Our palletizing customers run collaborative arms that stack cartons beside people, and they keep asking us for a ready-made vacuum gripper with suction cups that covers most of their box sizes. It has to lift 35 kg with its face level, and 8 kg with its face upright and the carton's centre of mass up to 200 mm in front of the cups. Lids bulge or tilt by up to 15 mm. Some cups will often hang in the air: with a third of them uncovered it should still hold a 10 kg carton. If power fails while it's carrying, it must not let go. Let-go on command should take under half a second. The air is dusty, and nobody beside it should need ear protection (75 dB(A) at a metre).

Keep it within 370 x 175 mm, 175 mm from cup lips to the robot's face, and 2.6 kg. The wrist has a 57 mm centring recess, eight M4 screws on a 66 mm circle and a 4 mm dowel on that circle, midway between two screws. Customers want the wrist at least 45 mm off centre, toward whichever end they choose. The arm gives 24 V at 250 mA through an M8 eight-pole connector, with NPN signals. There's filtered air at 4 to 6 bar on a 10 mm hose, and we may use 350 l/min of free air at 5 bar. Expect 50 N of pull on that hose. The controller must know when a carton is held, and the operator should be able to read the vacuum.

We'll sell about 300 a year and want to build one for around 900 euros. We have our own machining, sheet metal and assembly, and regular suppliers for castings, mouldings, rubber, printing, foam, coatings and electronics.

---

## What the cartons ask of the cups and the wrist

Level lifting means 350 N. With the wrist 51 mm off centre, a centred carton also puts 350 × 0.051 = 18 N m into the mount. Upright, 80 N acts 200 mm in front of the lips, which are 158 mm from the robot's face: 80 × 0.358 = 29 N m there. That is the larger moment, so it sizes the mount.

Shared over fifteen cups, 350 N is 23 N each. A 42.7 mm lip at 60 kPa of vacuum has an ideal pull of 1,432 mm² × 0.06 = 86 N. Soft lips give way much earlier, so the difference isn't all margin.

## Fifteen cups in a narrow field

The cups stand in three rows of five, 56.5 mm apart in a row, with the rows 40.25 mm apart. The rows are closer than a lip is wide, which works only because the middle row is shifted half a pitch. This leaves 6.5 mm between neighbouring lips. A straight grid with the same gap would make the gripper 177 mm wide, over the 175 mm limit.

Each cup is a silicone bellows, 47 mm high with 20 mm of stroke, for lids 15 mm out of true. Its folds are guide, spring and stop in one. It is pressed in a hot mould. The stem pushes by hand into an 11.5 mm hole in a 2 mm plate, so a worn cup is changed from below without tools. A bought 120 micron filter disc snaps into each lip.

Along each long side, the cup plate's edge screws also hold a rest: an angle bent from 1.5 mm sheet, with a rubber trim on its edge. When the gripper is upright with the long side level, the cups alone would have only their narrow rows against the carton's moment: 80 N × 200 mm / (10 × 40.25 mm) = 40 N on each top cup, its limit. The lower rest takes the carton's push 70.25 mm below the middle row, and a top cup sees 16,000 × 110.5 / (5 × (30² + 70.25² + 110.5²)) = 20 N. The push is 187 N, which at a friction of 0.5 carries 93 N, more than the carton weighs, and so checks the sag of the bellows. The trim's face lies 16 mm behind the lips, to leave that much stroke for crooked lids.

## Where the vacuum comes from

An electric pump on the gripper would be clean and save air. But five open cups let in about 65 l/min, and compressing that from 0.4 to 1 bar absolute takes at least 0.0011 m³/s × 100 kPa × 0.92 = 100 W. The wrist gives 6 W. So compressed air does the work, in an ejector.

Each cup's stem holds a 1.3 mm restrictor, which limits an open cup to 1.33 mm² × 12 l/min per mm² × 0.8 = 13 l/min. Three two-stage nozzle cartridges work side by side, each with a 1.3 mm drive throat. At 5 bar they use 3 × 1.33 × 12 × 6 = 287 l/min. A fourth would bring this to 380, over the limit. I estimate that three draw 88 l/min at 40 kPa of vacuum and 54 at 60 kPa, which has to be tested. One alone would keep up with only two open cups at 40 kPa.

The cartridges slide into stepped bores, so each O-ring meets only its own land. Rubber flaps under both suction pockets shut when suction stops.

## Valves that hold without power

Valves that feed the ejector directly would need large coils. The bought double pilot valve takes 2 × 1.3 W, but its 2.35 mm bore has 4.3 mm², hardly more than the 4.0 mm² of the three throats. It therefore only steers two brass pistons, whose 6.5 mm seats leave 21 mm² around the shank.

At 4 bar, pilot air pushes on the 16 mm head with 80 N. The 11 mm stem pushes back with 38 N and the spring, 7 mm compressed at 2.5 N/mm, with 18 N. That leaves 24 N to hold the valve open against perhaps 10 N of ring friction.

The pilot that is open at rest works suction and the one that is closed at rest works blow-off. With the power gone, the gripper keeps sucking. Brass orifices in the pilot ports slow the pistons before they reach their metal stops.

## One aluminium base for load and air

The base is 8 mm of 6061 with vacuum channels 20 mm wide and 6 mm deep milled into its underside. Over a channel only 2 mm of metal is left, and the middle channel runs right under both mounting places. Threads for the flange can't go there. Each place therefore gets a 10 mm seat, bolted to the full-thickness lands on either side.

The flange is a 32 mm tube with a disc for the robot. Its weakest section is the tube just under the disc: 27.8 N m over 1,572 mm³ is 18 MPa. Its four M5 screws are reached through the tube's bore.

Eighteen bosses under the base carry the cup plate. They stand 1.2 mm high, which leaves 1 mm for a 1.5 mm sponge gasket under a 0.2 mm film. The film closes the threaded holes that run through to the sealing face.

## A cover that the hose doesn't pull on

The hose pulls about 70 mm above the deck: 50 N × 70 mm = 3.5 N m. Plastic would creep under that, so the air fitting screws into a milled post on the base. The post's leg is 25 × 5.5 mm and sees 28 MPa. Its foot is 5 mm thick with 14 mm of metal left across the screw holes, and sees up to 60 MPa there. Its head stands free in a hole in the cover.

The cover is two PC-ABS halves, 2.5 mm thick, split lengthwise so that they come off with the gripper on the robot. Brass sleeves take the force of their screws. A foam strip, 6 mm thick and 17 mm high, goes round the lower edge, where a person would be touched first. Exhaust spreads through a foam absorber in a slotted box and leaves by vents in both halves.

## Making 300 a year for the money

Die-cast housings would need tools that 300 a year don't repay, so base, ejector housing, seats and post are milled from bar or plate, and nozzles, pistons and flange are turned. Flat metal parts are laser cut. Gasket, film and bumper are cut on steel rules; the flap gasket is laser cut because its slits are too fine for a rule. The cover halves are large and there are 4,500 cups and as many restrictors a year, so those get moulds. The silencer box is sintered without a tool.

## Wiring and signals

An M12 panel plug takes 24 V and signals, and an adapter cable leads to the wrist's M8 connector. A small board holds the fuse and a driver for each coil. Coils and switch draw 55 + 55 + 35 mA, and the whole gripper 160 mA at most. The bought vacuum switch has a display behind a window in the flank, and its tube taps the channels at the end away from the ejector.

## Assembly and service

Film, sponge, cup plate and rests go under the base first, then the seats on top. The ejector is built up as a unit and screwed over its screens and flap gasket. Silencer, air post, switch and flange follow, then the rear cover half, air fitting and front half, and last the cups. To clean the nozzles, take off the cover, silencer and retainer, and draw each cartridge out by its collar.

## Check against the brief

- 35 kg level: missed with the margin that people nearby need. I expect a cup to pull off at about 40 N, 1.7 times its share, which leaves little for fast moves. A cautious 15 N a cup would give only 225 N. Cartons beside people call for twice the load, acceleration included: the cup needs a stiffer lip that holds 2 × 23.3 = 47 N at rest and more in motion, and it may seal less well on rough board. The stem goes into its hole by hand, so test that it stays there under the same pull.
- 8 kg upright: missed with that margin too. At twice the load, a top cup sees 2 × 20 = 40 N with the long side level, and 2 × 21 = 42 N with the long side upright and no help from the rests, while I expect it to pull off at about 40 N. This needs the stiffer lip, and then a test at twice the load. With the long side level, the lower rest keeps each top cup at 20 N. With the long side upright, 80 N × 200 mm = 16 N m at the lips puts about 21 N on the topmost cup, even without help from the rests. Their lower ends then take about 90 N and carry 45 N of the weight by friction; the bellows bear the other 35 N and may sag sideways, which the same test must measure. A carton face less than 150 mm across can miss the rests. It must be carried with the long side upright, wholly on the cups, and its sag tested.
- 10 kg with five cups open: to be tested, also at 4 bar, where the nozzles get the least air. Ten cups carry 10 N each.
- Lids 15 mm out of true: to be checked with the stiffer lip on a bulge. The stroke is 20 mm, and the rests leave 16 mm of it free.
- Hold without power: missed where a power cut stops the air too. While air is supplied, it holds. If the air fails, only the flaps keep the vacuum, for as long as the carton's leakage allows; a single uncovered cup lets in 13 l/min and ends it almost at once. The supply needs a tank behind a check valve, sized for the longest way down, and a pressure switch ahead of it that makes the arm set the carton down. In a power cut that stops the compressor too, the arm can't, and the carton falls when the tank is empty: a battery-fed buzzer must send people away, and the tank must last at least until everyone is clear.
- Let-go under 0.5 s and 75 dB(A): to be tested.
- Dusty air: not shown. The filter discs stop only what is coarser than 120 microns, so a test in carton dust must show how long discs and nozzles stay clear.
- Most box sizes: open. The lips span 297 × 123 mm; we still need the customers' list of sizes and weights.
- Size: met, 331 × 159 mm of 370 × 175, and 158 mm of 175 to the face.
- Mass: met, 2.4 kg of 2.6, of which the rests are 0.12 kg.
- Wrist pattern: met, with a 57 mm spigot, eight M4 threads on a 66 mm circle and a 4 mm dowel hole midway between two of them.
- Wrist off centre: met, 51 mm toward either end, where 45 are asked. Moving the flange leaves a 34.5 mm hole at the first place that the cap doesn't fit. It needs a cover of its own, which isn't in the model yet.
- Current: met, 160 mA of 250. Signals: met for NPN wrists only.
- Air: met, 287 l/min of 350 at 5 bar, and the fitting takes the 10 mm hose.
- Hose pull: met, 60 MPa at worst, in the post's foot, where 6061-T6 yields at 240. If the screw holes double it, a pull that comes and goes swings it by 60 MPa about a mean of 60, and the alloy endures 97 × (1 − 60/310) = 78 MPa.
- Held-carton signal and readable vacuum: met. The switch's outputs go to the wrist, and its display shows in a 59 × 16.5 mm window.
- 900 euros: not costed; our hours and the suppliers' prices have to be added up before release. Moulds only for the cover, cups and restrictors, and stock-cut metal elsewhere, serve it.

The model below still lacks the stiffer lip, the tank with its switch and buzzer, and the cover for the hole that a moved flange leaves. The first two hold up its release, because without them a carton can fall on someone.

design.py (build123d, millimetres) builds the pieces and their assembly, and ends with product, the parts list, where each made piece names the folder of its shop programs. Its other words: bodies: what moves as one, the first standing still; joins: how the copies of a body hold; joints: a tree, each at 0 in the pose drawn; holds_by: the pair that keeps a setting, or hand, or load; stops: copies that meet at the end of a range; springs: their two ends; cables: drawn only; order: each copy with the way it comes from, and how far; show: about six seconds of the product at work; stands: false if it is held, hung or bolted down; mounted: what a wall, door or bench holds; beside: lies by the product; flexes: a piece that bends as the hinge; part_of: the larger machine; limbs: a latch, tab or flap that bends as part of its piece; carries: the load of its use; yearly: how many are made in a year; spec: the ratings, loads, sizes and flows of such a product; tools: tool points with their payload. Part 1 of 3:

FILE: design.py
"""Compressed-air area gripper with fifteen bellows cups, for collaborative robots."""
import functools
import math

from build123d import *


# ---------------------------------------------------------------- cups
CUP_H, LIP_D, LIP_LAND, STROKE = 47, 42.7, 0.8, 20
CUP_PITCH, ROW_PITCH, CUPS_IN_ROW = 56.5, 40.25, 5
FOLD_PITCH, FOLD_R, WAIST_R, FOLD_WALL = 14.5, 22.2, 10.2, 3.3  # radii before rounding; the wall is measured radially
NECK_D, NECK_Z = 17.8, 37.5
STEM_D, STEM_GROOVE, BEAD_D, STEM_H, STEM_TIP_D, STEM_BORE = 11.8, 2.2, 13.5, 7.2, 10, 4.6  # push-in stem, which goes in by hand when wetted
FILTER_D, FILTER_T, FILTER_Z = 34, 0.8, 1.4  # filter disc in the lip
RESTRICTOR_D, RESTRICTOR_BARB_D, RESTRICTOR_L, RESTRICTOR_BORE, RESTRICTOR_RIM_D, RESTRICTOR_RIM_T = 5.2, 5.8, 4, 1.3, 6.5, 0.8
CUPS = [((k - (CUPS_IN_ROW - 1) / 2 + (0.25 if row == 0 else -0.25)) * CUP_PITCH, row * ROW_PITCH) for row in (-1, 0, 1) for k in range(CUPS_IN_ROW)]

# ---------------------------------------------------------------- outline, cup plate and base
LENGTH, WIDTH, BUMPER_T, BUMPER_H = 331, 159, 6, 17
BOW, END_FLAT, SIDE_FLAT = 2, 22, 70  # ends and sides fall back by BOW toward the corners
END_R, CORNER_R, SIDE_R = 600, 25, 2500
PLATE_T, PLATE_INSET, CUP_HOLE = 2, 1, 11.5
GASKET_T, GASKET_SET, FILM_T, FILM_HOLE = 1, 0.8, 0.2, 17  # the flap gasket is squeezed to GASKET_SET
SPONGE_T, SPONGE_SET, BOSS_D, BOSS_HOLE = 1.5, 1, 8, 8.5  # bosses under the base locate film and sponge gasket, set its squeeze and carry the plate
BOSS_H = SPONGE_SET + FILM_T
BASE_T, BASE_INSET = 8, 3
BASE_Z = CUP_H + PLATE_T + BOSS_H
DECK_Z = BASE_Z + BASE_T
CHANNEL_W, CHANNEL_DEPTH, CHANNEL_X = 20, 6, 130  # vacuum channels under the base
CHANNELS = [((-CHANNEL_X, k * ROW_PITCH), (CHANNEL_X, k * ROW_PITCH)) for k in (-1, 0, 1)] + [((0, -ROW_PITCH), (0, ROW_PITCH))]
LAND_Y, EDGE_Y = 20, 61  # the lands between and beside the channels
PLATE_SCREWS = [(x, s * EDGE_Y) for s in (-1, 1) for x in (-120, -50, 20, 110)] + [(x, s * LAND_Y) for s in (-1, 1) for x in (-148, -82, 20, 98, 148)]
PLATE_DOWELS, PLATE_DOWEL_HOLE, SEAL_DOWEL_HOLE = [(-151, 0), (148, 6)], 3.2, 4  # the plate goes on one way only
REST_T, REST_R, REST_L, REST_X, REST_Y, REST_FOOT_Y, REST_FACE = 1.5, 2, 250, -5, 71, 56, 16  # carton rests under the plate's long edges; their face lies REST_FACE behind the lips
REST_HOLES = sorted({s * (x - REST_X) for s in (-1, 1) for x, y in PLATE_SCREWS if y == EDGE_Y})  # both sides' patterns, so that one rest fits either side
TRIM_W, TRIM_H, TRIM_FLOOR = 8, 10, 3  # rubber trim on a rest's edge
RELIEF_W, RELIEF_DEPTH = 14, 6.5  # weight pockets in the deck
RELIEFS = [(-107, -63, -60), (-37, 7, -60), (49, 69, -60), (-107, -63, 60), (-135, -116, -LAND_Y), (130, 135, -LAND_Y)]  # from x, to x, y
DOWEL_D, DOWEL_L, DOWEL_IN, DOWEL_PRESS, DOWEL_SLIP = 3, 10, 5, 2.98, 3.05  # reamed holes

# ---------------------------------------------------------------- flange and its two seats
MOUNT_X = 51  # the flange stands at -MOUNT_X, the cap at +MOUNT_X
FLANGE_Z, DISC_D, DISC_T, SPIGOT_D, SPIGOT_H = 158, 80, 4, 57, 6
TUBE_D, TUBE_BORE, MOUTH_D, MOUTH_H = 32, 27, 46, 5.5
DISC_PCD, DISC_HOLES, DISC_THREAD, DISC_PIN_D = 66, 8, 4, 4
NECK_CONE, FOOT_T, FOOT_PCD, FOOT_PIN_R, FOOT_PLAY = 7, 9, 17, 10, 0.04  # cone under the disc and bolted floor
SEAT_L, SEAT_W, SEAT_T, SEAT_R, SEAT_RECESS = 48, 40, 10, 6, 2
SEAT_SCREWS = [(sx * 17, sy * 15) for sx, sy in ((-1, -1), (1, -1), (1, 1), (-1, 1))]
SEAT_DOWELS = [(-9, -16.5), (9, 16.5)]
FOOT_Z = DECK_Z + SEAT_T - SEAT_RECESS
FLANGE_H = FLANGE_Z + SPIGOT_H - FOOT_Z

# ---------------------------------------------------------------- shell
WALL, SEAM, LAP, LAP_T, LAP_X = 2.5, 0.3, 3, 1.2, 140
DRAFT, SEAM_Z = 0.7, 94  # the halves are drawn upward, and their seam leans by the draft about this height
SKIRT_Z = CUP_H + PLATE_T + 0.3
BUMPER_TOP = SKIRT_Z + BUMPER_H
ARCH_FOOT = 50
# The shell is lofted through arches that fan out toward its ends: x of the foot, x and z of the crown, half width, fullness.
ARCHES = [(-122, -160.5, 57, 71.5, 4.6), (-120, -158, 73.5, 71.8, 4.5), (-117, -149.5, 88, 72.2, 4.2), (-111, -134, 96, 72.5, 3.8),
          (-102, -116, 100, 73, 3.3), (-88, -94, 103, 73.5, 3.1), (-70, -72, 105.5, 74, 2.9), (-50, -50, 109, 74, 2.9),
          (-30, -30, 115, 73.8, 2.9), (-10, -10, 125.5, 73.6, 3), (9, 9, 135.5, 73.5, 3.2), (29, 29, 139, 73.5, 3.3),
          (49, 51, 139, 73.5, 3.2), (67, 73, 138.5, 73.5, 3), (82, 95, 136, 73.2, 2.8), (94, 116, 130, 73, 2.8),
          (104, 134.5, 119.5, 72.7, 3.1), (111, 148, 105, 72.4, 3.6), (115, 155.5, 90, 72.2, 4.1), (118, 158.5, 73.5, 72, 4.4), (120, 160, 57, 72, 4.6)]
WELL_X, WELL_Y, WELL_D, POST_D, POST_H, POST_FLOOR = 132, 56, 8.5, 13, 60, 3  # diameters at the foot; a well is 9.5 at its mouth
LIMITER_D, LIMITER_BORE, LIMITER_RIM_D, LIMITER_RIM_T = 6, 4.3, 8, 1  # a brass sleeve in each well's floor bears the screw's force
WELLS = [(sx * WELL_X, sy * WELL_Y) for sy in (-1, 1) for sx in (-1, 1)]
TUBE_HOLE, VENT_D = 34.5, 2.8
LEVEL_VENTS_Y = 58  # vents further out run level, the others upright
# Vents: for each pair of columns, its distance from the mount's axis and the y of its holes.
DOME_VENTS = {6: (39.5, 45.5, 51.5, 57, 62, 65.5), 18: (36.5, 43.5, 50.5, 56.5, 62, 66), 30: (29.5, 38.5, 47.5, 55, 61.5, 66)}
TUBE_VENTS = {4.5: (26, 33, 40, 47.5, 54.5, 60.5), 13.5: (22.5, 30.5, 38, 46.5, 54, 60.5)}
VENTS = [(x + s * dx, y) for x, field in ((MOUNT_X, DOME_VENTS), (-MOUNT_X, TUBE_VENTS)) for dx, ys in field.items() for s in (-1, 1) for y in ys]
LABEL_X, LABEL_Y, LABEL_Z, LABEL_W, LABEL_H, LABEL_LEAN, LABEL_TURN, LABEL_WALL = 153.2, -26, 82, 44, 29, 14, -3, 2  # flat-floored recess for the type label on the dome's end
LABEL_FLOOR = Plane(Location((LABEL_X, LABEL_Y, LABEL_Z), (0, 0, LABEL_TURN)) * Rot(0, 90 - LABEL_LEAN, 0))
CAP_D, CAP_T, CAP_Z, CAP_PCD, CAP_NOTCH_D, CAP_NOTCH_DEPTH = 65, 3, 136.5, 57, 9, 1.7
CAP_OPENING, CAP_BOSS_D, CAP_BOSS_H, CAP_PLAY = 46, 8, 6.5, 0.4
INSERT_D, INSERT_L = 4, 4  # heat-set insert M3
PORT_LEAN = -6  # both connections lean with the roof
AIR_PORT = Location((-88, 18.5, 103.5), (0, PORT_LEAN, 0))
PLUG_PORT = Location((-109, 17, 101), (0, PORT_LEAN, 0))
INLET_D, INLET_TOP, INLET_CHAMFER, AIR_HOLE = 24, 1.5, 0.8, 25  # the inlet post's head stands free in a hole of the shell
INLET_ARM_Z, INLET_SEAT_Z, INLET_LEG, INLET_W, INLET_R = -9.5, -14.5, (-18, -12.5), 25, 3.2  # its arm and leg, measured from the port
INLET_FOOT_X, INLET_FOOT_T, INLET_SCREWS = -115.5, 5, [(-109.5, LAND_Y + s * 5) for s in (-1, 1)]  # its foot on the deck
PLUG_PAD_T, PLUG_HOLE, PLUG_FLATS, PLUG_PLAY, PLUG_TAIL_BORE = 3.5, 12.6, 10.5, 0.2, 8.6  # two flats keep the plug from turning
PLUG_PAD_D, PLUG_HEX, PLUG_HEX_H, PLUG_H, PLUG_TAIL, PLUG_NUT_T, PIN_D = 16.5, 14, 3.5, 14, 8, 2.5, 0.8

# ---------------------------------------------------------------- vacuum switch
WINDOW_X, WINDOW_Z, WINDOW_L, WINDOW_H, WINDOW_BEVEL, SWITCH_LEAN = -65.5, 79, 59, 16.5, 1.5, 20
SWITCH_FACE = Location((WINDOW_X, -65.5, 77), (90 - SWITCH_LEAN, 0, 0))
SWITCH_L, SWITCH_H, SWITCH_DEPTH, SWITCH_SCREW_X, SWITCH_SCREW_UP = 66, 19, 17, 14, 4  # its case behind the window
KEYPAD_L, KEYPAD_H, KEYPAD_T, DISPLAY_L, DISPLAY_H, BUTTON_D, BUTTON_X = 43, 15.5, 3, 22, 8.5, 6, 15.5
LAMP_W, LAMP_T = 2.5, 2  # a light band at each end of the keypad
BRACKET_T, BRACKET_W, BRACKET_R, BRACKET_TOE_Y, BRACKET_SCREW_Y = 1.5, 40, 2, -21.5, -26
BRACKET_SCREWS = [(SWITCH_FACE.position.X + s * SWITCH_SCREW_X, BRACKET_SCREW_Y) for s in (-1, 1)]
SENSE_PORT, SENSE_SLOT_W, SENSE_SLOT_DEPTH = (-123, LAND_Y), 6, 2

# ---------------------------------------------------------------- ejector and valves; heights count from the housing's underside
HOUSING_Z = DECK_Z
HOUSING_X0, HOUSING_X1, EJECTOR_Y, HOUSING_W, HOUSING_H = -24, 90, 44.5, 48, 19.5
HOUSING_Y0, HOUSING_Y1 = EJECTOR_Y - HOUSING_W / 2, EJECTOR_Y + HOUSING_W / 2
NOTCH_X, NOTCH_Y, NOTCH_R = 10, 59, 7  # the corner that clears the shell
TOWER_X1, TOWER_W, TOWER_H = 34, 26, 40  # raised part with the main valves
VALVE_Y = HOUSING_Y0 + TOWER_W / 2
BLOW_X, SUCTION_X = -7, 21
PILOT_X = (BLOW_X + SUCTION_X) / 2
STAGE_XS, STAGE_L, STAGE_W, STAGE_H, STAGE_R = (48, 71), 16, 37, 17, 3.5  # suction pockets
STAGES_X = sum(STAGE_XS) / 2
HOUSING_SCREW_Y = 21
HOUSING_SCREWS = [(-14, 54.5)] + [(x, EJECTOR_Y + s * HOUSING_SCREW_Y) for x in (STAGES_X, 86.5) for s in (-1, 1)]
HOUSING_DOWELS, HOUSING_DOWEL_HOLE, HOUSING_DOWEL_DEPTH = [(36.5, EJECTOR_Y + s * HOUSING_SCREW_Y) for s in (-1, 1)], 3.1, 5.5
GASKET_X0, GASKET_X1, GASKET_PLAY = 33, 83.5, 0.5  # the flap gasket lies in a step; the housing stands on metal at both ends
GASKET_X, GASKET_BED_L = (GASKET_X0 + GASKET_X1) / 2, GASKET_X1 - GASKET_X0 + 2 * GASKET_PLAY
CORD, GLAND, RUNNING_GLAND, GROOVE_W, BED_DEPTH = 1.5, 1.25, 1.35, 2, 1.15  # O-rings: cord, radial room at rest and sliding, groove width, depth of a face seal's bed
RAMP, RAMP_ANGLE = 0.4, 30  # lead-in of every bore that an O-ring enters
RAMP_L = RAMP / math.tan(math.radians(RAMP_ANGLE))
PILOT_RING, FEED_RING, CHAMBER_RING, SEAT_RING, STEM_RING, HEAD_RING, NOZZLE_RINGS = 17, 3, 13, 4.5, 8, 13, (6.5, 7.5, 8.5)  # the O-rings' bores
TRAIN_H, TRAIN_PITCH, TRAIN_L, FEED_D = 10, 12.5, 57, 5.5  # three nozzle cartridges
TRAIN_BORES = (9, 10.2, 11.2)  # stepped, so that each O-ring passes the wider lands free and meets only its own
REAM_STOCK, TRAIN_STEP = 0.2, 0.6  # the reamer stops short of the floor
TRAIN_X = HOUSING_X1 - TRAIN_L
TRAIN_YS = [EJECTOR_Y + k * TRAIN_PITCH for k in (-1, 0, 1)]
LAND_DEPTHS = [HOUSING_X1 - x + STAGE_L / 2 for x in STAGE_XS] + [0]  # where each land begins, from the exhaust face
REAM_DEPTHS = [TRAIN_L - TRAIN_STEP] + [HOUSING_X1 - x for x in STAGE_XS]
PORT_L, PORT_W, FLAP_SLIT, FLAP_LIFT = 9, 28, 1.5, 15
FLAP_ROOT = STAGE_L / 2 - STAGE_R  # a flap's slit ends short of the pocket's corners, well inside the screen's rim
PLENUM_L, PLENUM_W, PLENUM_R = 38, 29.5, 7
PLENUM_AT = (STAGES_X, EJECTOR_Y + 0.25)
SCREEN_L, SCREEN_W, SCREEN_T, SCREEN_R, SCREEN_PLAY, SCREEN_SLOT, SCREEN_PITCH, SCREEN_SLOTS = 20, 40, 0.5, 5, 0.4, 1.2, 2.2, 12
GALLERY_D, GALLERY_L, GALLERY_H, SUPPLY_H, THROTTLE_D, PILOT_FEED_D, BREATHER_D = 7, 40, 8.5, 19.5, 2, 2.5, 1.5  # air ways
# Main valves. Supply air under the stem and the spring pull the poppet up onto its seat; pilot air on the head pushes it open.
# At 4 bar 49 N are left to crack it, 24 N to hold it open and 31 N to seat it, against some 10 N of greased rings. Without pilot air both valves are shut.
HEAD_BORE, STEM_BORE_D, STEP_H, FLOOR_H, SEAT_HOLE, SEAT_CONE_D, SEAT_H, CHAMBER_D = 16, 11, 30, 15.5, 6.5, 9.5, 13, 12
PISTON_Z, PISTON_L, PISTON_PLAY, LIFT, COLLAR_D, COLLAR_H = 20, 18.6, 0.1, 2.5, 14, 1.5  # piston and poppet meet at PISTON_Z
NOSE_D, NOSE_H, STEM_RING_AT, HEAD_RING_AT, PISTON_THREAD_L = 6, 5, 7.3, 16.3, 7.5
POPPET_D, POPPET_T, POPPET_LIP_D, POPPET_LIP_T, POPPET_GROOVE, SHANK_D, STUD_L, STUD_RELIEF = 10.5, 4, 6.2, 0.4, 1.6, 4, 6.5, (2.3, 1.5)
POPPET_ROOT_D, SEAT_CORD = 5, 1.45  # the seat ring is stretched onto its groove's root, which thins its cord
POPPET_FACE = SEAT_H - PISTON_Z
KEY, KEY_DEPTH, KEY_HOLE_DEPTH = 3, 2.5, 3.2  # hexagon sockets in piston and poppet
SPRING_D, SPRING_WIRE, SPRING_COILS, SPRING_FREE = 10, 0.9, 3, 14
SPRING_FITTED = PISTON_Z + NOSE_H - FLOOR_H
# A cartridge is three nozzles pressed into one another. It is long enough to bridge both pockets, and is drawn out by its collar.
NOZZLE_PLAY, TRAIN_PLAY, NOZZLE_PRESS, NOZZLE_SPIGOT_L, NOSE_L = 0.1, 0.2, 0.03, 3, 7
SKIRT_D, SKIRT_L, SKIRT_WINDOW_D, SKIRT_WINDOW_AT, FUNNEL_ANGLE, FUNNEL_FLARE = 7, 8, 4, 5.3, 60, 1.2
DRIVE_L, DRIVE_RING_AT, DRIVE_NOSE, DRIVE_INLET, DRIVE_THROAT, DRIVE_EXIT = 8.5, 3.2, (4.4, 3.2), (4, 7.5), 1.3, (2, 24)  # inlet: diameter and depth; exit: diameter and cone angle
MIXER_L, MIXER_RING_AT, MIXER_NOSE, MIXER_THROAT, MIXER_EXIT = 23.5, 17.8, (5.4, 4.8), 3.2, (3.8, 6)
DIFFUSER_L = TRAIN_L - TRAIN_PLAY - DRIVE_L - MIXER_L
DIFFUSER_RING_AT, DIFFUSER_THROAT, DIFFUSER_EXIT = 19.5, 6.3, (7, 8)
PULL_NECK_D, PULL_NECK_L, PULL_COLLAR_D, PULL_L = 8.4, 2.7, 9.6, 4.2
RETAINER_T, RETAINER_W, RETAINER_H, RETAINER_R, RETAINER_HOLE = 2, 40, 19.4, 2, 9.8
RETAINER_SCREWS = [(sy * TRAIN_PITCH / 2, sz * 6.3) for sy, sz in ((-1, -1), (1, -1), (1, 1), (-1, 1))]
PILOT_L, PILOT_W, PILOT_T, PILOT_BORE, PILOT_SINK, PILOT_END = 82.1, 53.7, 10.8, 2.35, 3.2, 12.3  # bought double valve
PILOT_SCREWS = [(PILOT_X + k * 23, VALVE_Y + s * 9) for s in (-1, 1) for k in (-1, 0, 1)]  # 0.4 N m; the block lies on the tower's metal
PILOT_Y0, PILOT_Z = VALVE_Y + PILOT_END - PILOT_L, HOUSING_Z + TOWER_H
ORIFICE_BORE, ORIFICE_L, ORIFICE_PRESS, ORIFICE_RIM_D, ORIFICE_RIM_T = 0.7, 3.5, 0.05, 4.5, 0.8  # a throttle in each pilot's outlet port
SILENCER_L, SILENCER_H, SILENCER_T, SILENCER_Y = 97, 34, 20, 4.5
BOX_WALL, BOX_GAP, BOX_PLAY, BOX_EAR_T = 1.8, 5, 0.2, 3
BOX_X0 = HOUSING_X1 + RETAINER_T
BOX_X1 = BOX_X0 + 2 * BOX_WALL + BOX_GAP + SILENCER_T
BOX_SCREWS = [(BOX_X0 + 10, -55), (BOX_X1 + 5, LAND_Y)]
G14, G18 = (13.16, 1.337), (9.73, 0.907)  # ISO 228 pipe threads G1/4 and G1/8: diameter and pitch
M8_FINE = (8, 1)
INLET_THREAD_L, GALLERY_THREAD_L, PILOT_THREAD_L, RETAINER_THREAD_L = 7.5, 11, 9.5, 7.5
INLET_SWIVEL = 26  # the elbow under the inlet post

# ---------------------------------------------------------------- board
BOARD_AT, BOARD_L, BOARD_W, BOARD_T, BOARD_R, BOARD_HOLE, STANDOFF_H = (59, -42.5), 52, 40, 1.6, 2, 3.2, 6
BOARD_HOLES = [(sx * 22, sy * 16) for sx, sy in ((-1, -1), (1, -1), (1, 1), (-1, 1))]
STANDOFFS = [(BOARD_AT[0] + x, BOARD_AT[1] + y) for x, y in BOARD_HOLES]
BOARD_TOP = DECK_Z + STANDOFF_H + BOARD_T
HEADER_PITCH, HEADER_H = 2, 8  # JST PH
HEADERS = {"J1": (0, 15, 8), "J2": (9, -15, 5), "J3": (-8, -15, 4)}  # supply, valves, switch: x, y, poles; no plug fits another's header
PIGTAIL_D, CLIP_W, CLIP_T, CLIP_GAP, CLIP_REACH, CLIP_END, CLIP_SCREW = 4, 10, 1.2, 0.2, 10, 15, (-101, -LAND_Y)  # P-clip on the M12 plug's pigtail

CABLE_D, SOCKET_D, SOCKET_L, ANGLE_D, ANGLE_L = 5.8, 15.5, 50, 10, 28
SOCKET_PLACE = Location((-20, -243, SOCKET_D / 2), (0, 90, 0))
ANGLE_PLACE = Location((-22, -101, ANGLE_D / 2), (90, 0, 0))
SLEEVE_AT, SLEEVE_L, SLEEVE_T = (110, -159), 26, 0.3

CLEAR = {3: 3.4, 4: 4.5, 5: 5.5}  # clearance holes, ISO 273
PITCH = {3: 0.5, 4: 0.7, 5: 0.8}
LEAD_IN, STEP_LEAD_IN = 0.5, 0.3
UP, DOWN = (Align.CENTER, Align.CENTER, Align.MIN), (Align.CENTER, Align.CENTER, Align.MAX)


# ================================================================ outlines and features that several pieces use
def tangents(corners):
    """For each corner (x, y, radius) of a closed outline: where its arc begins and ends, its radius, and its turn in degrees, left positive."""
    arcs = []
    for before, (x, y, *radius), after in zip(corners[-1:] + corners[:-1], corners, corners[1:] + corners[:1]):
        r = radius[0] if radius else 0
        come, go = math.atan2(y - before[1], x - before[0]), math.atan2(after[1] - y, after[0] - x)
        turn = (go - come + math.pi) % math.tau - math.pi
        run = r * math.tan(abs(turn) / 2)
        arcs.append(((x - run * math.cos(come), y - run * math.sin(come)), (x + run * math.cos(go), y + run * math.sin(go)), r, math.degrees(turn)))
    return arcs


def profile(corners):
    """A sketch through corners (x, y) or (x, y, radius)."""
    arcs = tangents(corners)
    with BuildSketch() as sketch:
        with BuildLine():
            for (begin, end, r, turn), following in zip(arcs, arcs[1:] + arcs[:1]):
                if r:
                    RadiusArc(begin, end, -r if turn > 0 else r)
                if math.dist(end, following[0]) > 1e-6:
                    Line(end, following[0])
        make_face()
    return sketch.sketch


def rim(grow):
    """Corners of the shell's bowed outline, grown by so much."""
    a, b = LENGTH / 2 - BUMPER_T, WIDTH / 2 - BUMPER_T
    quarter = [(a, END_FLAT, END_R), (a - BOW, b - BOW, CORNER_R), (SIDE_FLAT, b, SIDE_R)]
    half = quarter + [(-x, y, r) for x, y, r in reversed(quarter)]
    corners = half + [(x, -y, r) for x, y, r in reversed(half)]
    grown = []
    for (x, y, r), (begin, _, _, turn) in zip(corners, tangents(corners)):
        outward, reach = math.atan2(y - begin[1], x - begin[0]) + math.radians(turn / 2 - 90), grow / math.cos(math.radians(turn / 2))
        grown.append((x + reach * math.cos(outward), y + reach * math.sin(outward), r + grow))
    return grown


def circle_of(count, diameter, first):
    """Places on a pitch circle, the first at that angle."""
    return [(diameter / 2 * math.cos(a := math.radians(first + 360 * k / count)), diameter / 2 * math.sin(a)) for k in range(count)]


def point_of(d, angle=140):
    """Length of a drill's point."""
    return d / 2 / math.tan(math.radians(angle / 2))


def turned(corners):
    """The solid of a half section (radius, z) about Z."""
    with BuildPart() as solid:
        with BuildSketch(Plane.XZ):
            add(profile(corners))
        revolve(axis=Axis.Z)
    return solid.part


def drilled(d, depth, angle=140):
    """A blind hole down from z = 0, with the drill's point."""
    return turned([(0, 0), (0, -depth - point_of(d, angle)), (d / 2, -depth), (d / 2, 0)])


def tapped(d, pitch, depth):
    """A blind thread down from z = 0; its core hole goes three pitches deeper."""
    core = round(d - pitch, 1)
    return turned([(0, 0), (0, -depth - 3 * pitch - point_of(core)), (core / 2, -depth - 3 * pitch), (core / 2, -depth), (d / 2, -depth), (d / 2, 0)])


def groove(bore, middle, radius, gland=GLAND):
    """Corners of an O-ring groove in a shaft of that radius, which runs in that bore."""
    return [(radius, middle - GROOVE_W / 2), (bore / 2 - gland, middle - GROOVE_W / 2), (bore / 2 - gland, middle + GROOVE_W / 2), (radius, middle + GROOVE_W / 2)]


def cone(d, to_d, angle):
    """A taper of that included angle, narrowing down from z = 0."""
    return turned([(0, 0), (0, -point_of(d - to_d, angle)), (to_d / 2, -point_of(d - to_d, angle)), (d / 2, 0)])


def round_sketch(d):
    with BuildSketch() as sketch:
        Circle(d / 2)
    return sketch.sketch


def hexagon(across_flats):
    with BuildSketch() as sketch:
        RegularPolygon(across_flats / 2, 6, major_radius=False)
    return sketch.sketch


def channel_sketch():
    with BuildSketch() as sketch:
        for a, b in CHANNELS:
            with Locations(((a[0] + b[0]) / 2, (a[1] + b[1]) / 2)):
                SlotCenterToCenter(math.dist(a, b), CHANNEL_W, rotation=0 if a[1] == b[1] else 90)
    return sketch.sketch


FOOT_SCREWS = circle_of(4, FOOT_PCD, 45)
DISC_SCREWS = circle_of(DISC_HOLES, DISC_PCD, 180 / DISC_HOLES)
CAP_SCREWS = circle_of(4, CAP_PCD, 45)
SEAT_BOLTS = [(s * MOUNT_X + x, y) for s in (-1, 1) for x, y in SEAT_SCREWS]
BASE_DOWELS = [(s * MOUNT_X + x, y) for s in (-1, 1) for x, y in SEAT_DOWELS] + HOUSING_DOWELS
BOSS_HOLES = [(p, BOSS_HOLE) for p in PLATE_SCREWS] + [(p, SEAL_DOWEL_HOLE) for p in PLATE_DOWELS]
BASE_THREADS = {3: HOUSING_SCREWS + BOX_SCREWS + BRACKET_SCREWS + STANDOFFS, 4: PLATE_SCREWS + WELLS + [CLIP_SCREW], 5: SEAT_BOLTS + INLET_SCREWS + [SENSE_PORT]}
HOUSING_OUTLINE = [(HOUSING_X0, HOUSING_Y0), (HOUSING_X1, HOUSING_Y0), (HOUSING_X1, HOUSING_Y1), (NOTCH_X, HOUSING_Y1), (NOTCH_X, NOTCH_Y, NOTCH_R), (HOUSING_X0, NOTCH_Y)]
TOWER_OUTLINE = [(HOUSING_X0, HOUSING_Y0), (TOWER_X1, HOUSING_Y0), (TOWER_X1, HOUSING_Y0 + TOWER_W), (HOUSING_X0, HOUSING_Y0 + TOWER_W)]


# ================================================================ suction side
WAISTS, FOLDS = (FOLD_PITCH / 2, 1.5 * FOLD_PITCH), (FOLD_PITCH, 2 * FOLD_PITCH)


def cup_inside():
    """Half section from the stem's tip down through the folds to the seat of the filter disc."""
    seat = FILTER_D / 2
    return [(STEM_BORE / 2, CUP_H + STEM_H), (STEM_BORE / 2, NECK_Z + 2), (FOLD_R - FOLD_WALL, FOLDS[1], 0.5), (WAIST_R - FOLD_WALL, WAISTS[1], 2.2),
            (FOLD_R - FOLD_WALL, FOLDS[0], 0.5), (WAIST_R - FOLD_WALL, WAISTS[0], 2.2),
            (seat - 1.5, FILTER_Z + FILTER_T), (seat, FILTER_Z + FILTER_T), (seat, FILTER_Z), (seat - 0.7, FILTER_Z), (seat - 0.7, FILTER_Z - 0.6)]


def make_cup():
    lip, stem = LIP_D / 2, CUP_H + STEM_GROOVE
    outside = [(lip - LIP_LAND, 0), (lip, 0), (lip, 0.6), (WAIST_R, WAISTS[0], 1), (FOLD_R, FOLDS[0], 1.3), (WAIST_R, WAISTS[1], 1), (FOLD_R, FOLDS[1], 1.3),
               (NECK_D / 2, NECK_Z, 2), (NECK_D / 2, CUP_H), (STEM_D / 2, CUP_H), (STEM_D / 2, stem), (BEAD_D / 2, stem), (BEAD_D / 2, stem + 0.6), (STEM_TIP_D / 2, CUP_H + STEM_H)]
    with BuildPart() as cup:
        with BuildSketch(Plane.XZ):
            add(profile(outside + cup_inside()))
        revolve(axis=Axis.Z)
    return cup.part


def restrictor_inside():
    """Half section of the orifice and its funnel, from the rim down."""
    return [(RESTRICTOR_BORE / 2, RESTRICTOR_RIM_T), (RESTRICTOR_BORE / 2, -0.5), (1.3, -1.5), (1.4, -RESTRICTOR_L)]


def make_restrictor():
    """Orifice insert with a barb; its rim lies on the cup's stem at z = 0."""
    barb, shank, rim_r = RESTRICTOR_BARB_D / 2, RESTRICTOR_D / 2, RESTRICTOR_RIM_D / 2
    with BuildPart() as insert:
        with BuildSketch(Plane.XZ):
            Polygon(*restrictor_inside(), (STEM_BORE / 2, -RESTRICTOR_L), (barb, -2.2), (shank, -2.1), (shank, 0), (rim_r, 0), (rim_r, RESTRICTOR_RIM_T - 0.1), align=None)
        revolve(axis=Axis.Z)
    return insert.part


def make_filter_disc():
    with BuildPart() as disc:
        with BuildSketch():
            Circle(FILTER_D / 2)
            Circle(FILTER_D / 2 - 2.5, mode=Mode.SUBTRACT)
            Circle(3)
            for angle in (0, 60, 120):
                Rectangle(FILTER_D - 2, 1.5, rotation=angle)
        extrude(amount=FILTER_T)
    return disc.part


def make_cup_plate():
    with BuildPart() as plate:
        with BuildSketch():
            add(profile(rim(-PLATE_INSET)))
            with Locations(*CUPS):
                Circle(CUP_HOLE / 2, mode=Mode.SUBTRACT)
            with Locations(*PLATE_SCREWS):
                Circle(CLEAR[4] / 2, mode=Mode.SUBTRACT)
            with Locations(*PLATE_DOWELS):
                Circle(PLATE_DOWEL_HOLE / 2, mode=Mode.SUBTRACT)
        extrude(amount=PLATE_T)
        with Locations(*CUPS):  # lead-in for the stems' beads
            Cone(CUP_HOLE / 2 + LEAD_IN, CUP_HOLE / 2, LEAD_IN, align=UP, mode=Mode.SUBTRACT)
    return plate.part


def make_carton_rest():
    """A bent angle, held by the plate's edge screws. Heights count from the plate's underside."""
    end = REST_FACE + TRIM_FLOOR - CUP_H
    with BuildPart() as rest:
        with BuildSketch(Plane.YZ):
            add(profile([(REST_Y, 0, REST_R + REST_T), (REST_FOOT_Y, 0), (REST_FOOT_Y, -REST_T), (REST_Y - REST_T, -REST_T, REST_R), (REST_Y - REST_T, end), (REST_Y, end)]))
        extrude(amount=REST_L / 2, both=True)
        with Locations(*[(x, EDGE_Y) for x in REST_HOLES]):
            Cylinder(CLEAR[4] / 2, 4 * REST_T, mode=Mode.SUBTRACT)
    return rest.part


def make_rest_trim():
    """Lies on a rest's lower edge, in the same place as the rest."""
    middle, face = REST_Y - REST_T / 2, REST_FACE - CUP_H
    outer, inner, floor, top = TRIM_W / 2, REST_T / 2, face + TRIM_FLOOR, face + TRIM_H
    with BuildPart() as trim:
        with BuildSketch(Plane.YZ):
            add(profile([(middle - outer, face, 1), (middle + outer, face, 1), (middle + outer, top), (middle + inner, top),
                         (middle + inner, floor), (middle - inner, floor), (middle - inner, top), (middle - outer, top)]))
        extrude(amount=REST_L / 2, both=True)
    return trim.part


GASKET_WINDOWS = [(k * ROW_PITCH, 2 * CHANNEL_X + CHANNEL_W) for k in (-1, 0, 1)]  # y and length


def make_chamber_gasket():
    with BuildPart() as gasket:
        with BuildSketch():
            add(profile(rim(-BASE_INSET)))
            for y, length in GASKET_WINDOWS:
                with Locations((0, y)):
                    SlotOverall(length, CHANNEL_W, mode=Mode.SUBTRACT)
            for place, d in BOSS_HOLES:
                with Locations(place):
                    Circle(d / 2, mode=Mode.SUBTRACT)
        extrude(amount=SPONGE_T)
    return gasket.part


def make_masking_film():
    """Covers the channels and the through holes of the base, and leaves open only the places that have a cup."""
    with BuildPart() as film:
        with BuildSketch():
            add(profile(rim(-BASE_INSET)))
            with Locations(*CUPS):
                Circle(FILM_HOLE / 2, mode=Mode.SUBTRACT)
            for place, d in BOSS_HOLES:
                with Locations(place):
                    Circle(d / 2, mode=Mode.SUBTRACT)
        extrude(amount=FILM_T)
    return film.part


def make_base():
    with BuildPart() as base:
        extrude(profile(rim(-BASE_INSET)), amount=BASE_T, dir=(0, 0, 1))
        with Locations(*PLATE_SCREWS):
            Cylinder(BOSS_D / 2, BOSS_H, align=DOWN)
        with BuildSketch():  # vacuum channels, widened under the ejector
            add(channel_sketch())
            with Locations(PLENUM_AT):
                RectangleRounded(PLENUM_L, PLENUM_W, PLENUM_R)
        extrude(amount=CHANNEL_DEPTH, mode=Mode.SUBTRACT)
        with BuildSketch():  # way from the far channel to the switch's port
            with Locations((SENSE_PORT[0], (SENSE_PORT[1] + ROW_PITCH) / 2)):
                SlotCenterToCenter(ROW_PITCH - SENSE_PORT[1], SENSE_SLOT_W, rotation=90)
        extrude(amount=SENSE_SLOT_DEPTH, mode=Mode.SUBTRACT)
        deck = Plane.XY.offset(BASE_T)
        with BuildSketch(deck):
            for x0, x1, y in RELIEFS:
                with Locations(((x0 + x1) / 2, y)):
                    SlotCenterToCenter(x1 - x0, RELIEF_W)
        extrude(amount=-RELIEF_DEPTH, mode=Mode.SUBTRACT)
        with BuildSketch(deck):  # beds of the screens
            with Locations(*[(x, EJECTOR_Y) for x in STAGE_XS]):
                RectangleRounded(SCREEN_L + SCREEN_PLAY, SCREEN_W + SCREEN_PLAY, SCREEN_R + SCREEN_PLAY / 2)
        extrude(amount=-SCREEN_T, mode=Mode.SUBTRACT)
        with BuildSketch():  # suction ports, blow-off throttle, threads and dowel holes
            with Locations(*[(x, EJECTOR_Y) for x in STAGE_XS]):
                RectangleRounded(PORT_L, PORT_W, STAGE_R)
            with Locations((BLOW_X, VALVE_Y)):
                Circle(THROTTLE_D / 2)
            for d, places in BASE_THREADS.items():
                with Locations(*places):
                    Circle(d / 2)
            with Locations(*BASE_DOWELS, *PLATE_DOWELS):
                Circle(DOWEL_PRESS / 2)
        extrude(amount=BASE_T, both=True, mode=Mode.SUBTRACT)
    return base.part


# ================================================================ robot side
def make_flange_seat():
    with BuildPart() as seat:
        with BuildSketch():
            RectangleRounded(SEAT_L, SEAT_W, SEAT_R)
            with Locations(*SEAT_SCREWS):
                Circle(CLEAR[5] / 2, mode=Mode.SUBTRACT)
            with Locations(*FOOT_SCREWS):
                Circle(5 / 2, mode=Mode.SUBTRACT)
            with Locations(*SEAT_DOWELS):
                Circle(DOWEL_SLIP / 2, mode=Mode.SUBTRACT)
            with Locations((FOOT_PIN_R, 0)):
                Circle(DOWEL_PRESS / 2, mode=Mode.SUBTRACT)
        extrude(amount=SEAT_T)
        with Locations((0, 0, SEAT_T)):
            Hole(TUBE_D / 2, SEAT_RECESS)
    return seat.part


def flange_outside():
    """Half section from the foot to the spigot's top."""
    face, tube = FLANGE_H - SPIGOT_H, (TUBE_D - FOOT_PLAY) / 2
    return [(tube - LEAD_IN, 0), (tube, LEAD_IN), (tube, face - DISC_T - NECK_CONE), (tube + NECK_CONE, face - DISC_T), (DISC_D / 2 - 0.3, face - DISC_T), (DISC_D / 2, face - DISC_T + 0.3),
            (DISC_D / 2, face - 0.3), (DISC_D / 2 - 0.3, face), (SPIGOT_D / 2, face, 0.4), (SPIGOT_D / 2, FLANGE_H - LEAD_IN), (SPIGOT_D / 2 - LEAD_IN, FLANGE_H)]


def flange_inside():
    """Half section from the mouth down to the floor."""
    cone = FLANGE_H - MOUTH_H
    return [(MOUTH_D / 2 + LEAD_IN, FLANGE_H), (MOUTH_D / 2, FLANGE_H - LEAD_IN), (MOUTH_D / 2, cone), (TUBE_BORE / 2, cone - (MOUTH_D - TUBE_BORE) / 2), (TUBE_BORE / 2, FOOT_T, 0.4)]


def make_flange():
    with BuildPart() as flange:
        with BuildSketch(Plane.XZ):
            add(profile([(0, 0), *flange_outside(), *flange_inside(), (0, FOOT_T)]))
        revolve(axis=Axis.Z)
        with BuildSketch(Plane.XY.offset(FLANGE_H - SPIGOT_H)):  # M4 threads and dowel hole for the robot's wrist
            with Locations(*DISC_SCREWS):
                Circle(DISC_THREAD / 2)
            with Locations((0, -DISC_PCD / 2)):
                Circle(DISC_PIN_D / 2)
        extrude(amount=-DISC_T, mode=Mode.SUBTRACT)
        with BuildSketch():  # screws and dowel in the floor
            with Locations(*FOOT_SCREWS):
                Circle(CLEAR[5] / 2)
            with Locations((FOOT_PIN_R, 0)):
                Circle(DOWEL_SLIP / 2)
        extrude(amount=FOOT_T, mode=Mode.SUBTRACT)
    return flange.part


def on_deck(x, y, height=0):
    """A place over the deck, as the leaning air port sees it."""
    return Plane(AIR_PORT).to_local_coords(Vector(x, y, DECK_Z + height))


def inlet_post_side():
    """Corners (x, z) of the post's head, arm, leg and foot."""
    (outer, inner), slope = INLET_LEG, math.tan(math.radians(PORT_LEAN))
    sole, toe = (on_deck(INLET_FOOT_X, 0, height) for height in (0, INLET_FOOT_T))
    return [(INLET_W / 2, INLET_TOP), (outer, INLET_TOP), (outer, toe.Z + slope * (outer - toe.X), INLET_R), (toe.X, toe.Z), (sole.X, sole.Z),
            (inner, sole.Z + slope * (inner - sole.X)), (inner, INLET_SEAT_Z, INLET_R), (INLET_W / 2, INLET_SEAT_Z)]


def make_inlet_post():
    """Leads the hose's pull and the spanner's torque to the base. Fitting and elbow seal on the two faces of its G1/4 thread (ISO 228); its origin is the port."""
    with BuildPart() as post:
        with BuildSketch(Plane.XZ):
            add(profile(inlet_post_side()))
        extrude(amount=INLET_W / 2, both=True)
        split(bisect_by=Plane.XY.offset(INLET_ARM_Z), keep=Keep.BOTTOM)
        with Locations((0, 0, INLET_ARM_Z)):
            Cylinder(INLET_D / 2, INLET_TOP - INLET_ARM_Z, align=UP)
        chamfer(post.edges().sort_by(Axis.Z)[-1], INLET_CHAMFER)
        with Locations((0, 0, INLET_TOP)):
            Hole(G14[0] / 2, INLET_TOP - INLET_SEAT_Z)
        with Locations(*[Location(on_deck(x, y, INLET_FOOT_T / 2), (0, -PORT_LEAN, 0)) for x, y in INLET_SCREWS]):
            Cylinder(CLEAR[5] / 2, INLET_FOOT_T + 1, mode=Mode.SUBTRACT)
    return post.part


# ================================================================ ejector and valves
def valve_bore():
    """The room of one main valve, from the housing's underside: ring bed, outlet chamber, seat, supply chamber, pilot chamber, ring bed."""
    head, stem, hole, top = HEAD_BORE / 2, STEM_BORE_D / 2, SEAT_HOLE / 2, TOWER_H - BED_DEPTH
    return turned([(0, 0), (CHAMBER_RING / 2 + CORD, 0), (CHAMBER_RING / 2 + CORD, BED_DEPTH), (CHAMBER_D / 2, BED_DEPTH), (CHAMBER_D / 2, SEAT_H), (SEAT_CONE_D / 2, SEAT_H),
                   (hole, SEAT_H + SEAT_CONE_D / 2 - hole), (hole, FLOOR_H), (stem, FLOOR_H), (stem, STEP_H - RAMP_L), (stem + RAMP, STEP_H),
                   (head, STEP_H), (head, top - RAMP_L), (head + RAMP, top), (PILOT_RING / 2 + CORD, top), (PILOT_RING / 2 + CORD, TOWER_H), (0, TOWER_H)])


def train_bore():
    """The room of one cartridge and its feed hole, down from the exhaust face. Each land is drilled, reamed and given its lead-in."""
    feed = SUCTION_X - HOUSING_X1
    corners = [(0, 0), (0, feed - point_of(FEED_D)), (FEED_D / 2, feed), (FEED_D / 2, -TRAIN_L)]
    for d, floor, reamed, begin in zip(TRAIN_BORES, [TRAIN_L, *LAND_DEPTHS], REAM_DEPTHS, LAND_DEPTHS):
        corners += [((d - REAM_STOCK) / 2, -floor), ((d - REAM_STOCK) / 2, -reamed), (d / 2, -reamed), (d / 2, -begin - RAMP_L), (d / 2 + RAMP, -begin)]
    return turned(corners)


EXHAUST_FACE = Location((HOUSING_X1, EJECTOR_Y, TRAIN_H), (0, 90, 0)) * Rot(0, 0, 90)
INLET_FACE = Location((HOUSING_X0, VALVE_Y, SUPPLY_H), (0, -90, 0))
GALLERY_FACE = Location((SUCTION_X, HOUSING_Y0, GALLERY_H), (90, 0, 0))
BREATHER_H = STEP_H + BREATHER_D / 2 + 0.1


def make_ejector_housing():
    with BuildPart() as housing:
        extrude(profile(HOUSING_OUTLINE), amount=HOUSING_H, dir=(0, 0, 1))
        extrude(profile(TOWER_OUTLINE), amount=TOWER_H, dir=(0, 0, 1))
        with BuildSketch():  # suction pockets of the two stages
            with Locations(*[(x, EJECTOR_Y) for x in STAGE_XS]):
                RectangleRounded(STAGE_L, STAGE_W, STAGE_R)
        extrude(amount=STAGE_H, mode=Mode.SUBTRACT)
        with Locations((GASKET_X, EJECTOR_Y)):
            Box(GASKET_BED_L, HOUSING_W, GASKET_SET, align=UP, mode=Mode.SUBTRACT)
        with Locations(EXHAUST_FACE):
            with GridLocations(TRAIN_PITCH, 1, len(TRAIN_YS), 1):
                add(train_bore(), mode=Mode.SUBTRACT)
            with Locations(*RETAINER_SCREWS):
                add(tapped(3, PITCH[3], RETAINER_THREAD_L), mode=Mode.SUBTRACT)
        with Locations((BLOW_X, VALVE_Y), (SUCTION_X, VALVE_Y)):
            add(valve_bore(), mode=Mode.SUBTRACT)
        with Locations(INLET_FACE):  # G1/8 port and supply gallery through both valves
            add(tapped(*G18, INLET_THREAD_L), mode=Mode.SUBTRACT)
            add(drilled(GALLERY_D, SUCTION_X - HOUSING_X0), mode=Mode.SUBTRACT)
        with Locations(GALLERY_FACE):  # gallery from the suction valve to the nozzles, plugged M8 x 1
            add(drilled(GALLERY_D, GALLERY_L), mode=Mode.SUBTRACT)
            Cylinder(M8_FINE[0] / 2, GALLERY_THREAD_L, align=DOWN, mode=Mode.SUBTRACT)
        with Locations(*[Location((x, HOUSING_Y0, BREATHER_H), (90, 0, 0)) for x in (BLOW_X, SUCTION_X)]):  # breathers under the pistons' heads
            Cylinder(BREATHER_D / 2, (TOWER_W - STEM_BORE_D) / 2, align=DOWN, mode=Mode.SUBTRACT)
        with Locations((PILOT_X, VALVE_Y, TOWER_H)):  # supply for the pilot valves
            Cylinder(PILOT_FEED_D / 2, TOWER_H - SUPPLY_H, align=DOWN, mode=Mode.SUBTRACT)
            Cylinder(FEED_RING / 2 + CORD, BED_DEPTH, align=DOWN, mode=Mode.SUBTRACT)
        with Locations(*[(x, y, TOWER_H) for x, y in PILOT_SCREWS]):
            add(tapped(3, PITCH[3], PILOT_THREAD_L), mode=Mode.SUBTRACT)
        with Locations(*HOUSING_SCREWS):
            Cylinder(CLEAR[3] / 2, HOUSING_H, align=UP, mode=Mode.SUBTRACT)
        with Locations(*[Location((x, y, 0), (180, 0, 0)) for x, y in HOUSING_DOWELS]):
            add(drilled(HOUSING_DOWEL_HOLE, HOUSING_DOWEL_DEPTH), mode=Mode.SUBTRACT)
    return housing.part


def nozzle_outside(bore, length, ring_at, nose=None):
    """Half section of a nozzle's outside from its upstream end, with the spigot and nose that reach into the next one, or else the cartridge's collar."""
    r, spigot, end = (bore - NOZZLE_PLAY) / 2, (SKIRT_D + NOZZLE_PRESS) / 2, length + NOZZLE_SPIGOT_L
    corners = [(r - 0.7, 0), (r, 0.7), *groove(bore, ring_at, r), (r, length - 0.2), (r - 0.2, length)]
    if nose:
        return corners + [(spigot, length), (spigot, end - 0.3), (spigot - 0.3, end), (nose[0] / 2, end), (nose[1] / 2, length + NOSE_L)]
    neck, collar = PULL_NECK_D / 2, PULL_COLLAR_D / 2
    return corners + [(neck, length), (neck, length + PULL_NECK_L), (collar, length + PULL_NECK_L), (collar, length + PULL_L - 0.3), (collar - 0.3, length + PULL_L)]


DRIVE_OUTSIDE = nozzle_outside(TRAIN_BORES[0], DRIVE_L, DRIVE_RING_AT, DRIVE_NOSE)
MIXER_OUTSIDE = nozzle_outside(TRAIN_BORES[1], MIXER_L, MIXER_RING_AT, MIXER_NOSE)
DIFFUSER_OUTSIDE = nozzle_outside(TRAIN_BORES[2], DIFFUSER_L, DIFFUSER_RING_AT)


def nozzle_body(outside, throat, mouth, angle):
    """A nozzle with its throat, and the cone that widens from there to its mouth."""
    tip = outside[-1][1]
    return turned([(throat / 2, 0), *outside, (mouth / 2, tip), (throat / 2, tip - point_of(mouth - throat, angle))])


def make_drive_nozzle():
    """A Laval nozzle. Its exit has 2.4 times the throat's area, for a jet of Mach 2.4 at 0.4 bar absolute from a supply of 5 bar."""
    with BuildPart() as nozzle:
        add(nozzle_body(DRIVE_OUTSIDE, DRIVE_THROAT, *DRIVE_EXIT))
        Cylinder(DRIVE_INLET[0] / 2, DRIVE_INLET[1], align=UP, mode=Mode.SUBTRACT)
        with Locations(Location((0, 0, DRIVE_INLET[1]), (180, 0, 0))):
            add(cone(DRIVE_INLET[0], DRIVE_THROAT, FUNNEL_ANGLE), mode=Mode.SUBTRACT)
    return nozzle.part


def funnel_mouth(throat):
    """A funnel is no wider than the skirt is drilled."""
    return min(throat + FUNNEL_FLARE, SKIRT_D - REAM_STOCK)


def funnel_start(throat):
    """How deep in a skirt the funnel leaves the drill's cone."""
    return SKIRT_L + point_of(SKIRT_D - REAM_STOCK - funnel_mouth(throat), 118)


def skirt_room(throat):
    """The reamed seat in a nozzle's skirt, the funnel to its throat, and the four windows through which it draws."""
    with BuildPart() as room:
        Cylinder(SKIRT_D / 2, SKIRT_L - 0.5, align=UP)
        Cone(SKIRT_D / 2 + STEP_LEAD_IN, SKIRT_D / 2, STEP_LEAD_IN, align=UP)
        with Locations(Rot(180, 0, 0)):
            add(drilled(SKIRT_D - REAM_STOCK, SKIRT_L, 118))
        with Locations(Location((0, 0, funnel_start(throat)), (180, 0, 0))):
            add(cone(funnel_mouth(throat), throat / 2, FUNNEL_ANGLE))
        with Locations((0, 0, SKIRT_WINDOW_AT)):
            Cylinder(SKIRT_WINDOW_D / 2, 2 * TRAIN_PITCH, rotation=(90, 0, 0))
            Cylinder(SKIRT_WINDOW_D / 2, 2 * TRAIN_PITCH, rotation=(0, 90, 0))
    return room.part


def make_mixing_nozzle():
    """Its throat has six times the drive nozzle's area. From 4 bar the jet's thrust holds 0.7 bar of vacuum."""
    with BuildPart() as nozzle:
        add(nozzle_body(MIXER_OUTSIDE, MIXER_THROAT, *MIXER_EXIT))
        add(skirt_room(MIXER_THROAT), mode=Mode.SUBTRACT)
    return nozzle.part


def make_diffuser():
    with BuildPart() as nozzle:
        add(nozzle_body(DIFFUSER_OUTSIDE, DIFFUSER_THROAT, *DIFFUSER_EXIT))
        add(skirt_room(DIFFUSER_THROAT), mode=Mode.SUBTRACT)
    return nozzle.part


def make_nozzle_retainer():
    with BuildPart() as retainer:
        with BuildSketch():
            RectangleRounded(RETAINER_W, RETAINER_H, RETAINER_R)
            with GridLocations(TRAIN_PITCH, 1, len(TRAIN_YS), 1):
                Circle(RETAINER_HOLE / 2, mode=Mode.SUBTRACT)
            with Locations(*RETAINER_SCREWS):
                Circle(CLEAR[3] / 2, mode=Mode.SUBTRACT)
        extrude(amount=RETAINER_T)
    return retainer.part


def flap_slit(x):
    """Corners of the U that frees the flap of the stage at x; it hinges on its -x side."""
    root, tip, side, y = x - FLAP_ROOT, x + STAGE_L / 2, STAGE_W / 2, EJECTOR_Y
    return [(root, y - side, 0.5), (tip, y - side, STAGE_R), (tip, y + side, STAGE_R), (root, y + side, 0.5), (root, y + side - FLAP_SLIT, 0.5),
            (tip - FLAP_SLIT, y + side - FLAP_SLIT, STAGE_R - FLAP_SLIT), (tip - FLAP_SLIT, y - side + FLAP_SLIT, STAGE_R - FLAP_SLIT), (root, y - side + FLAP_SLIT, 0.5)]

FLAP_GASKET_OUTLINE = [(GASKET_X0, HOUSING_Y0), (GASKET_X1, HOUSING_Y0), (GASKET_X1, HOUSING_Y1), (GASKET_X0, HOUSING_Y1)]
FLAP_GASKET_HOLES = [(p, CLEAR[3]) for p in HOUSING_SCREWS if p[0] == STAGES_X] + [(p, DOWEL_D) for p in HOUSING_DOWELS]  # it hangs on the two dowels


def make_flap_gasket():
    with BuildPart() as gasket:
        with BuildSketch():
            add(profile(FLAP_GASKET_OUTLINE))
            for x in STAGE_XS:
                add(profile(flap_slit(x)), mode=Mode.SUBTRACT)
            for place, d in FLAP_GASKET_HOLES:
                with Locations(place):
                    Circle(d / 2, mode=Mode.SUBTRACT)
        extrude(amount=GASKET_T)
    return gasket.part


def make_suction_screen():
    with BuildPart() as screen:
        with BuildSketch():
            RectangleRounded(SCREEN_L, SCREEN_W, SCREEN_R)
            with GridLocations(1, SCREEN_PITCH, 1, SCREEN_SLOTS):
                SlotOverall(PORT_L, SCREEN_SLOT, mode=Mode.SUBTRACT)
        extrude(amount=SCREEN_T)
    return screen.part


def piston_outside():
    """Half section from the nose to the head, without its grooves. The collar stops the stroke on the bore's step."""
    stem, head, step = (STEM_BORE_D - PISTON_PLAY) / 2, (HEAD_BORE - PISTON_PLAY) / 2, STEP_H + LIFT - PISTON_Z
    return [(NOSE_D / 2 - 0.3, 0), (NOSE_D / 2, 0.3), (NOSE_D / 2, NOSE_H, 0.2), (stem - 0.3, NOSE_H), (stem, NOSE_H + 0.3),
            (stem, step, 0.2), (COLLAR_D / 2, step), (COLLAR_D / 2, step + COLLAR_H, 0.2), (head - LEAD_IN, step + COLLAR_H), (head, step + COLLAR_H + LEAD_IN), (head, PISTON_L)]


def poppet_outside():
    """Half section from the head to the stud's end, without its grooves. The head's rim stops on the chamber's roof and limits the ring's squeeze."""
    head, lip, shank, stud = POPPET_D / 2, POPPET_LIP_D / 2, SHANK_D / 2, 3 / 2
    lip_top = POPPET_FACE + POPPET_GROOVE + POPPET_LIP_T
    return [(head, POPPET_FACE - POPPET_T), (head, POPPET_FACE), (lip, POPPET_FACE), (lip, lip_top), (shank, lip_top + lip - shank), (shank, 0), (stud, 0), (stud, STUD_L - 0.4), (stud - 0.4, STUD_L)]


PISTON_GROOVES = [(bore - 2 * RUNNING_GLAND, at - GROOVE_W / 2, at + GROOVE_W / 2) for bore, at in ((STEM_BORE_D, STEM_RING_AT), (HEAD_BORE, HEAD_RING_AT))]  # root diameter, from, to
POPPET_GROOVES = [(STUD_RELIEF[0], 0, STUD_RELIEF[1]), (POPPET_ROOT_D, POPPET_FACE, POPPET_FACE + POPPET_GROOVE)]


def grooved(corners, grooves):
    """The solid of a half section, less its grooves."""
    with BuildPart() as solid:
        with BuildSketch(Plane.XZ):
            add(profile([(0, corners[0][1]), *corners, (0, corners[-1][1])]))
            for root, z0, z1 in grooves:
                with Locations((root / 2, z0)):
                    Rectangle(HEAD_BORE, z1 - z0, align=Align.MIN, mode=Mode.SUBTRACT)
        revolve(axis=Axis.Z)
    return solid.part


def key_socket():
    """A hexagon socket down from z = 0, with room for the broach's chips."""
    with BuildPart() as socket:
        add(drilled(KEY, KEY_HOLE_DEPTH))
        extrude(hexagon(KEY), amount=-KEY_DEPTH)
    return socket.part


def make_valve_piston():
    with BuildPart() as piston:
        add(grooved(piston_outside(), PISTON_GROOVES))
        with Locations(Rot(180, 0, 0)):
            add(tapped(3, PITCH[3], PISTON_THREAD_L), mode=Mode.SUBTRACT)
        with Locations((0, 0, PISTON_L)):
            add(key_socket(), mode=Mode.SUBTRACT)
    return piston.part


def make_valve_poppet():
    with BuildPart() as poppet:
        add(grooved(poppet_outside(), POPPET_GROOVES))
        with Locations(Location((0, 0, POPPET_FACE - POPPET_T), (180, 0, 0))):
            add(key_socket(), mode=Mode.SUBTRACT)
    return poppet.part


def make_valve_spring():
    with BuildPart() as spring:
        with BuildSketch():
            Circle(SPRING_D / 2)
            Circle(SPRING_D / 2 - SPRING_WIRE, mode=Mode.SUBTRACT)
        extrude(amount=SPRING_FITTED)
    return spring.part


def orifice_outside():
    """Half section from the rim to the shank's end."""
    shank, rim_r = (PILOT_BORE + ORIFICE_PRESS) / 2, ORIFICE_RIM_D / 2
    return [(rim_r, -ORIFICE_RIM_T), (rim_r, 0), (shank, 0), (shank, ORIFICE_L - STEP_LEAD_IN), (shank - STEP_LEAD_IN, ORIFICE_L)]


def make_pilot_orifice():
    """Throttles the pilot air both ways, so that a main valve meets its stops gently. Its rim lies on the pilot block at z = 0, and the piston below keeps it captive."""
    with BuildPart() as orifice:
        add(turned([(0, -ORIFICE_RIM_T), *orifice_outside(), (0, ORIFICE_L)]))
        Hole(ORIFICE_BORE / 2)
    return orifice.part


def make_silencer():
    with BuildPart() as absorber:
        with BuildSketch():
            Rectangle(SILENCER_L, SILENCER_H)
        extrude(amount=SILENCER_T)
    return absorber.part
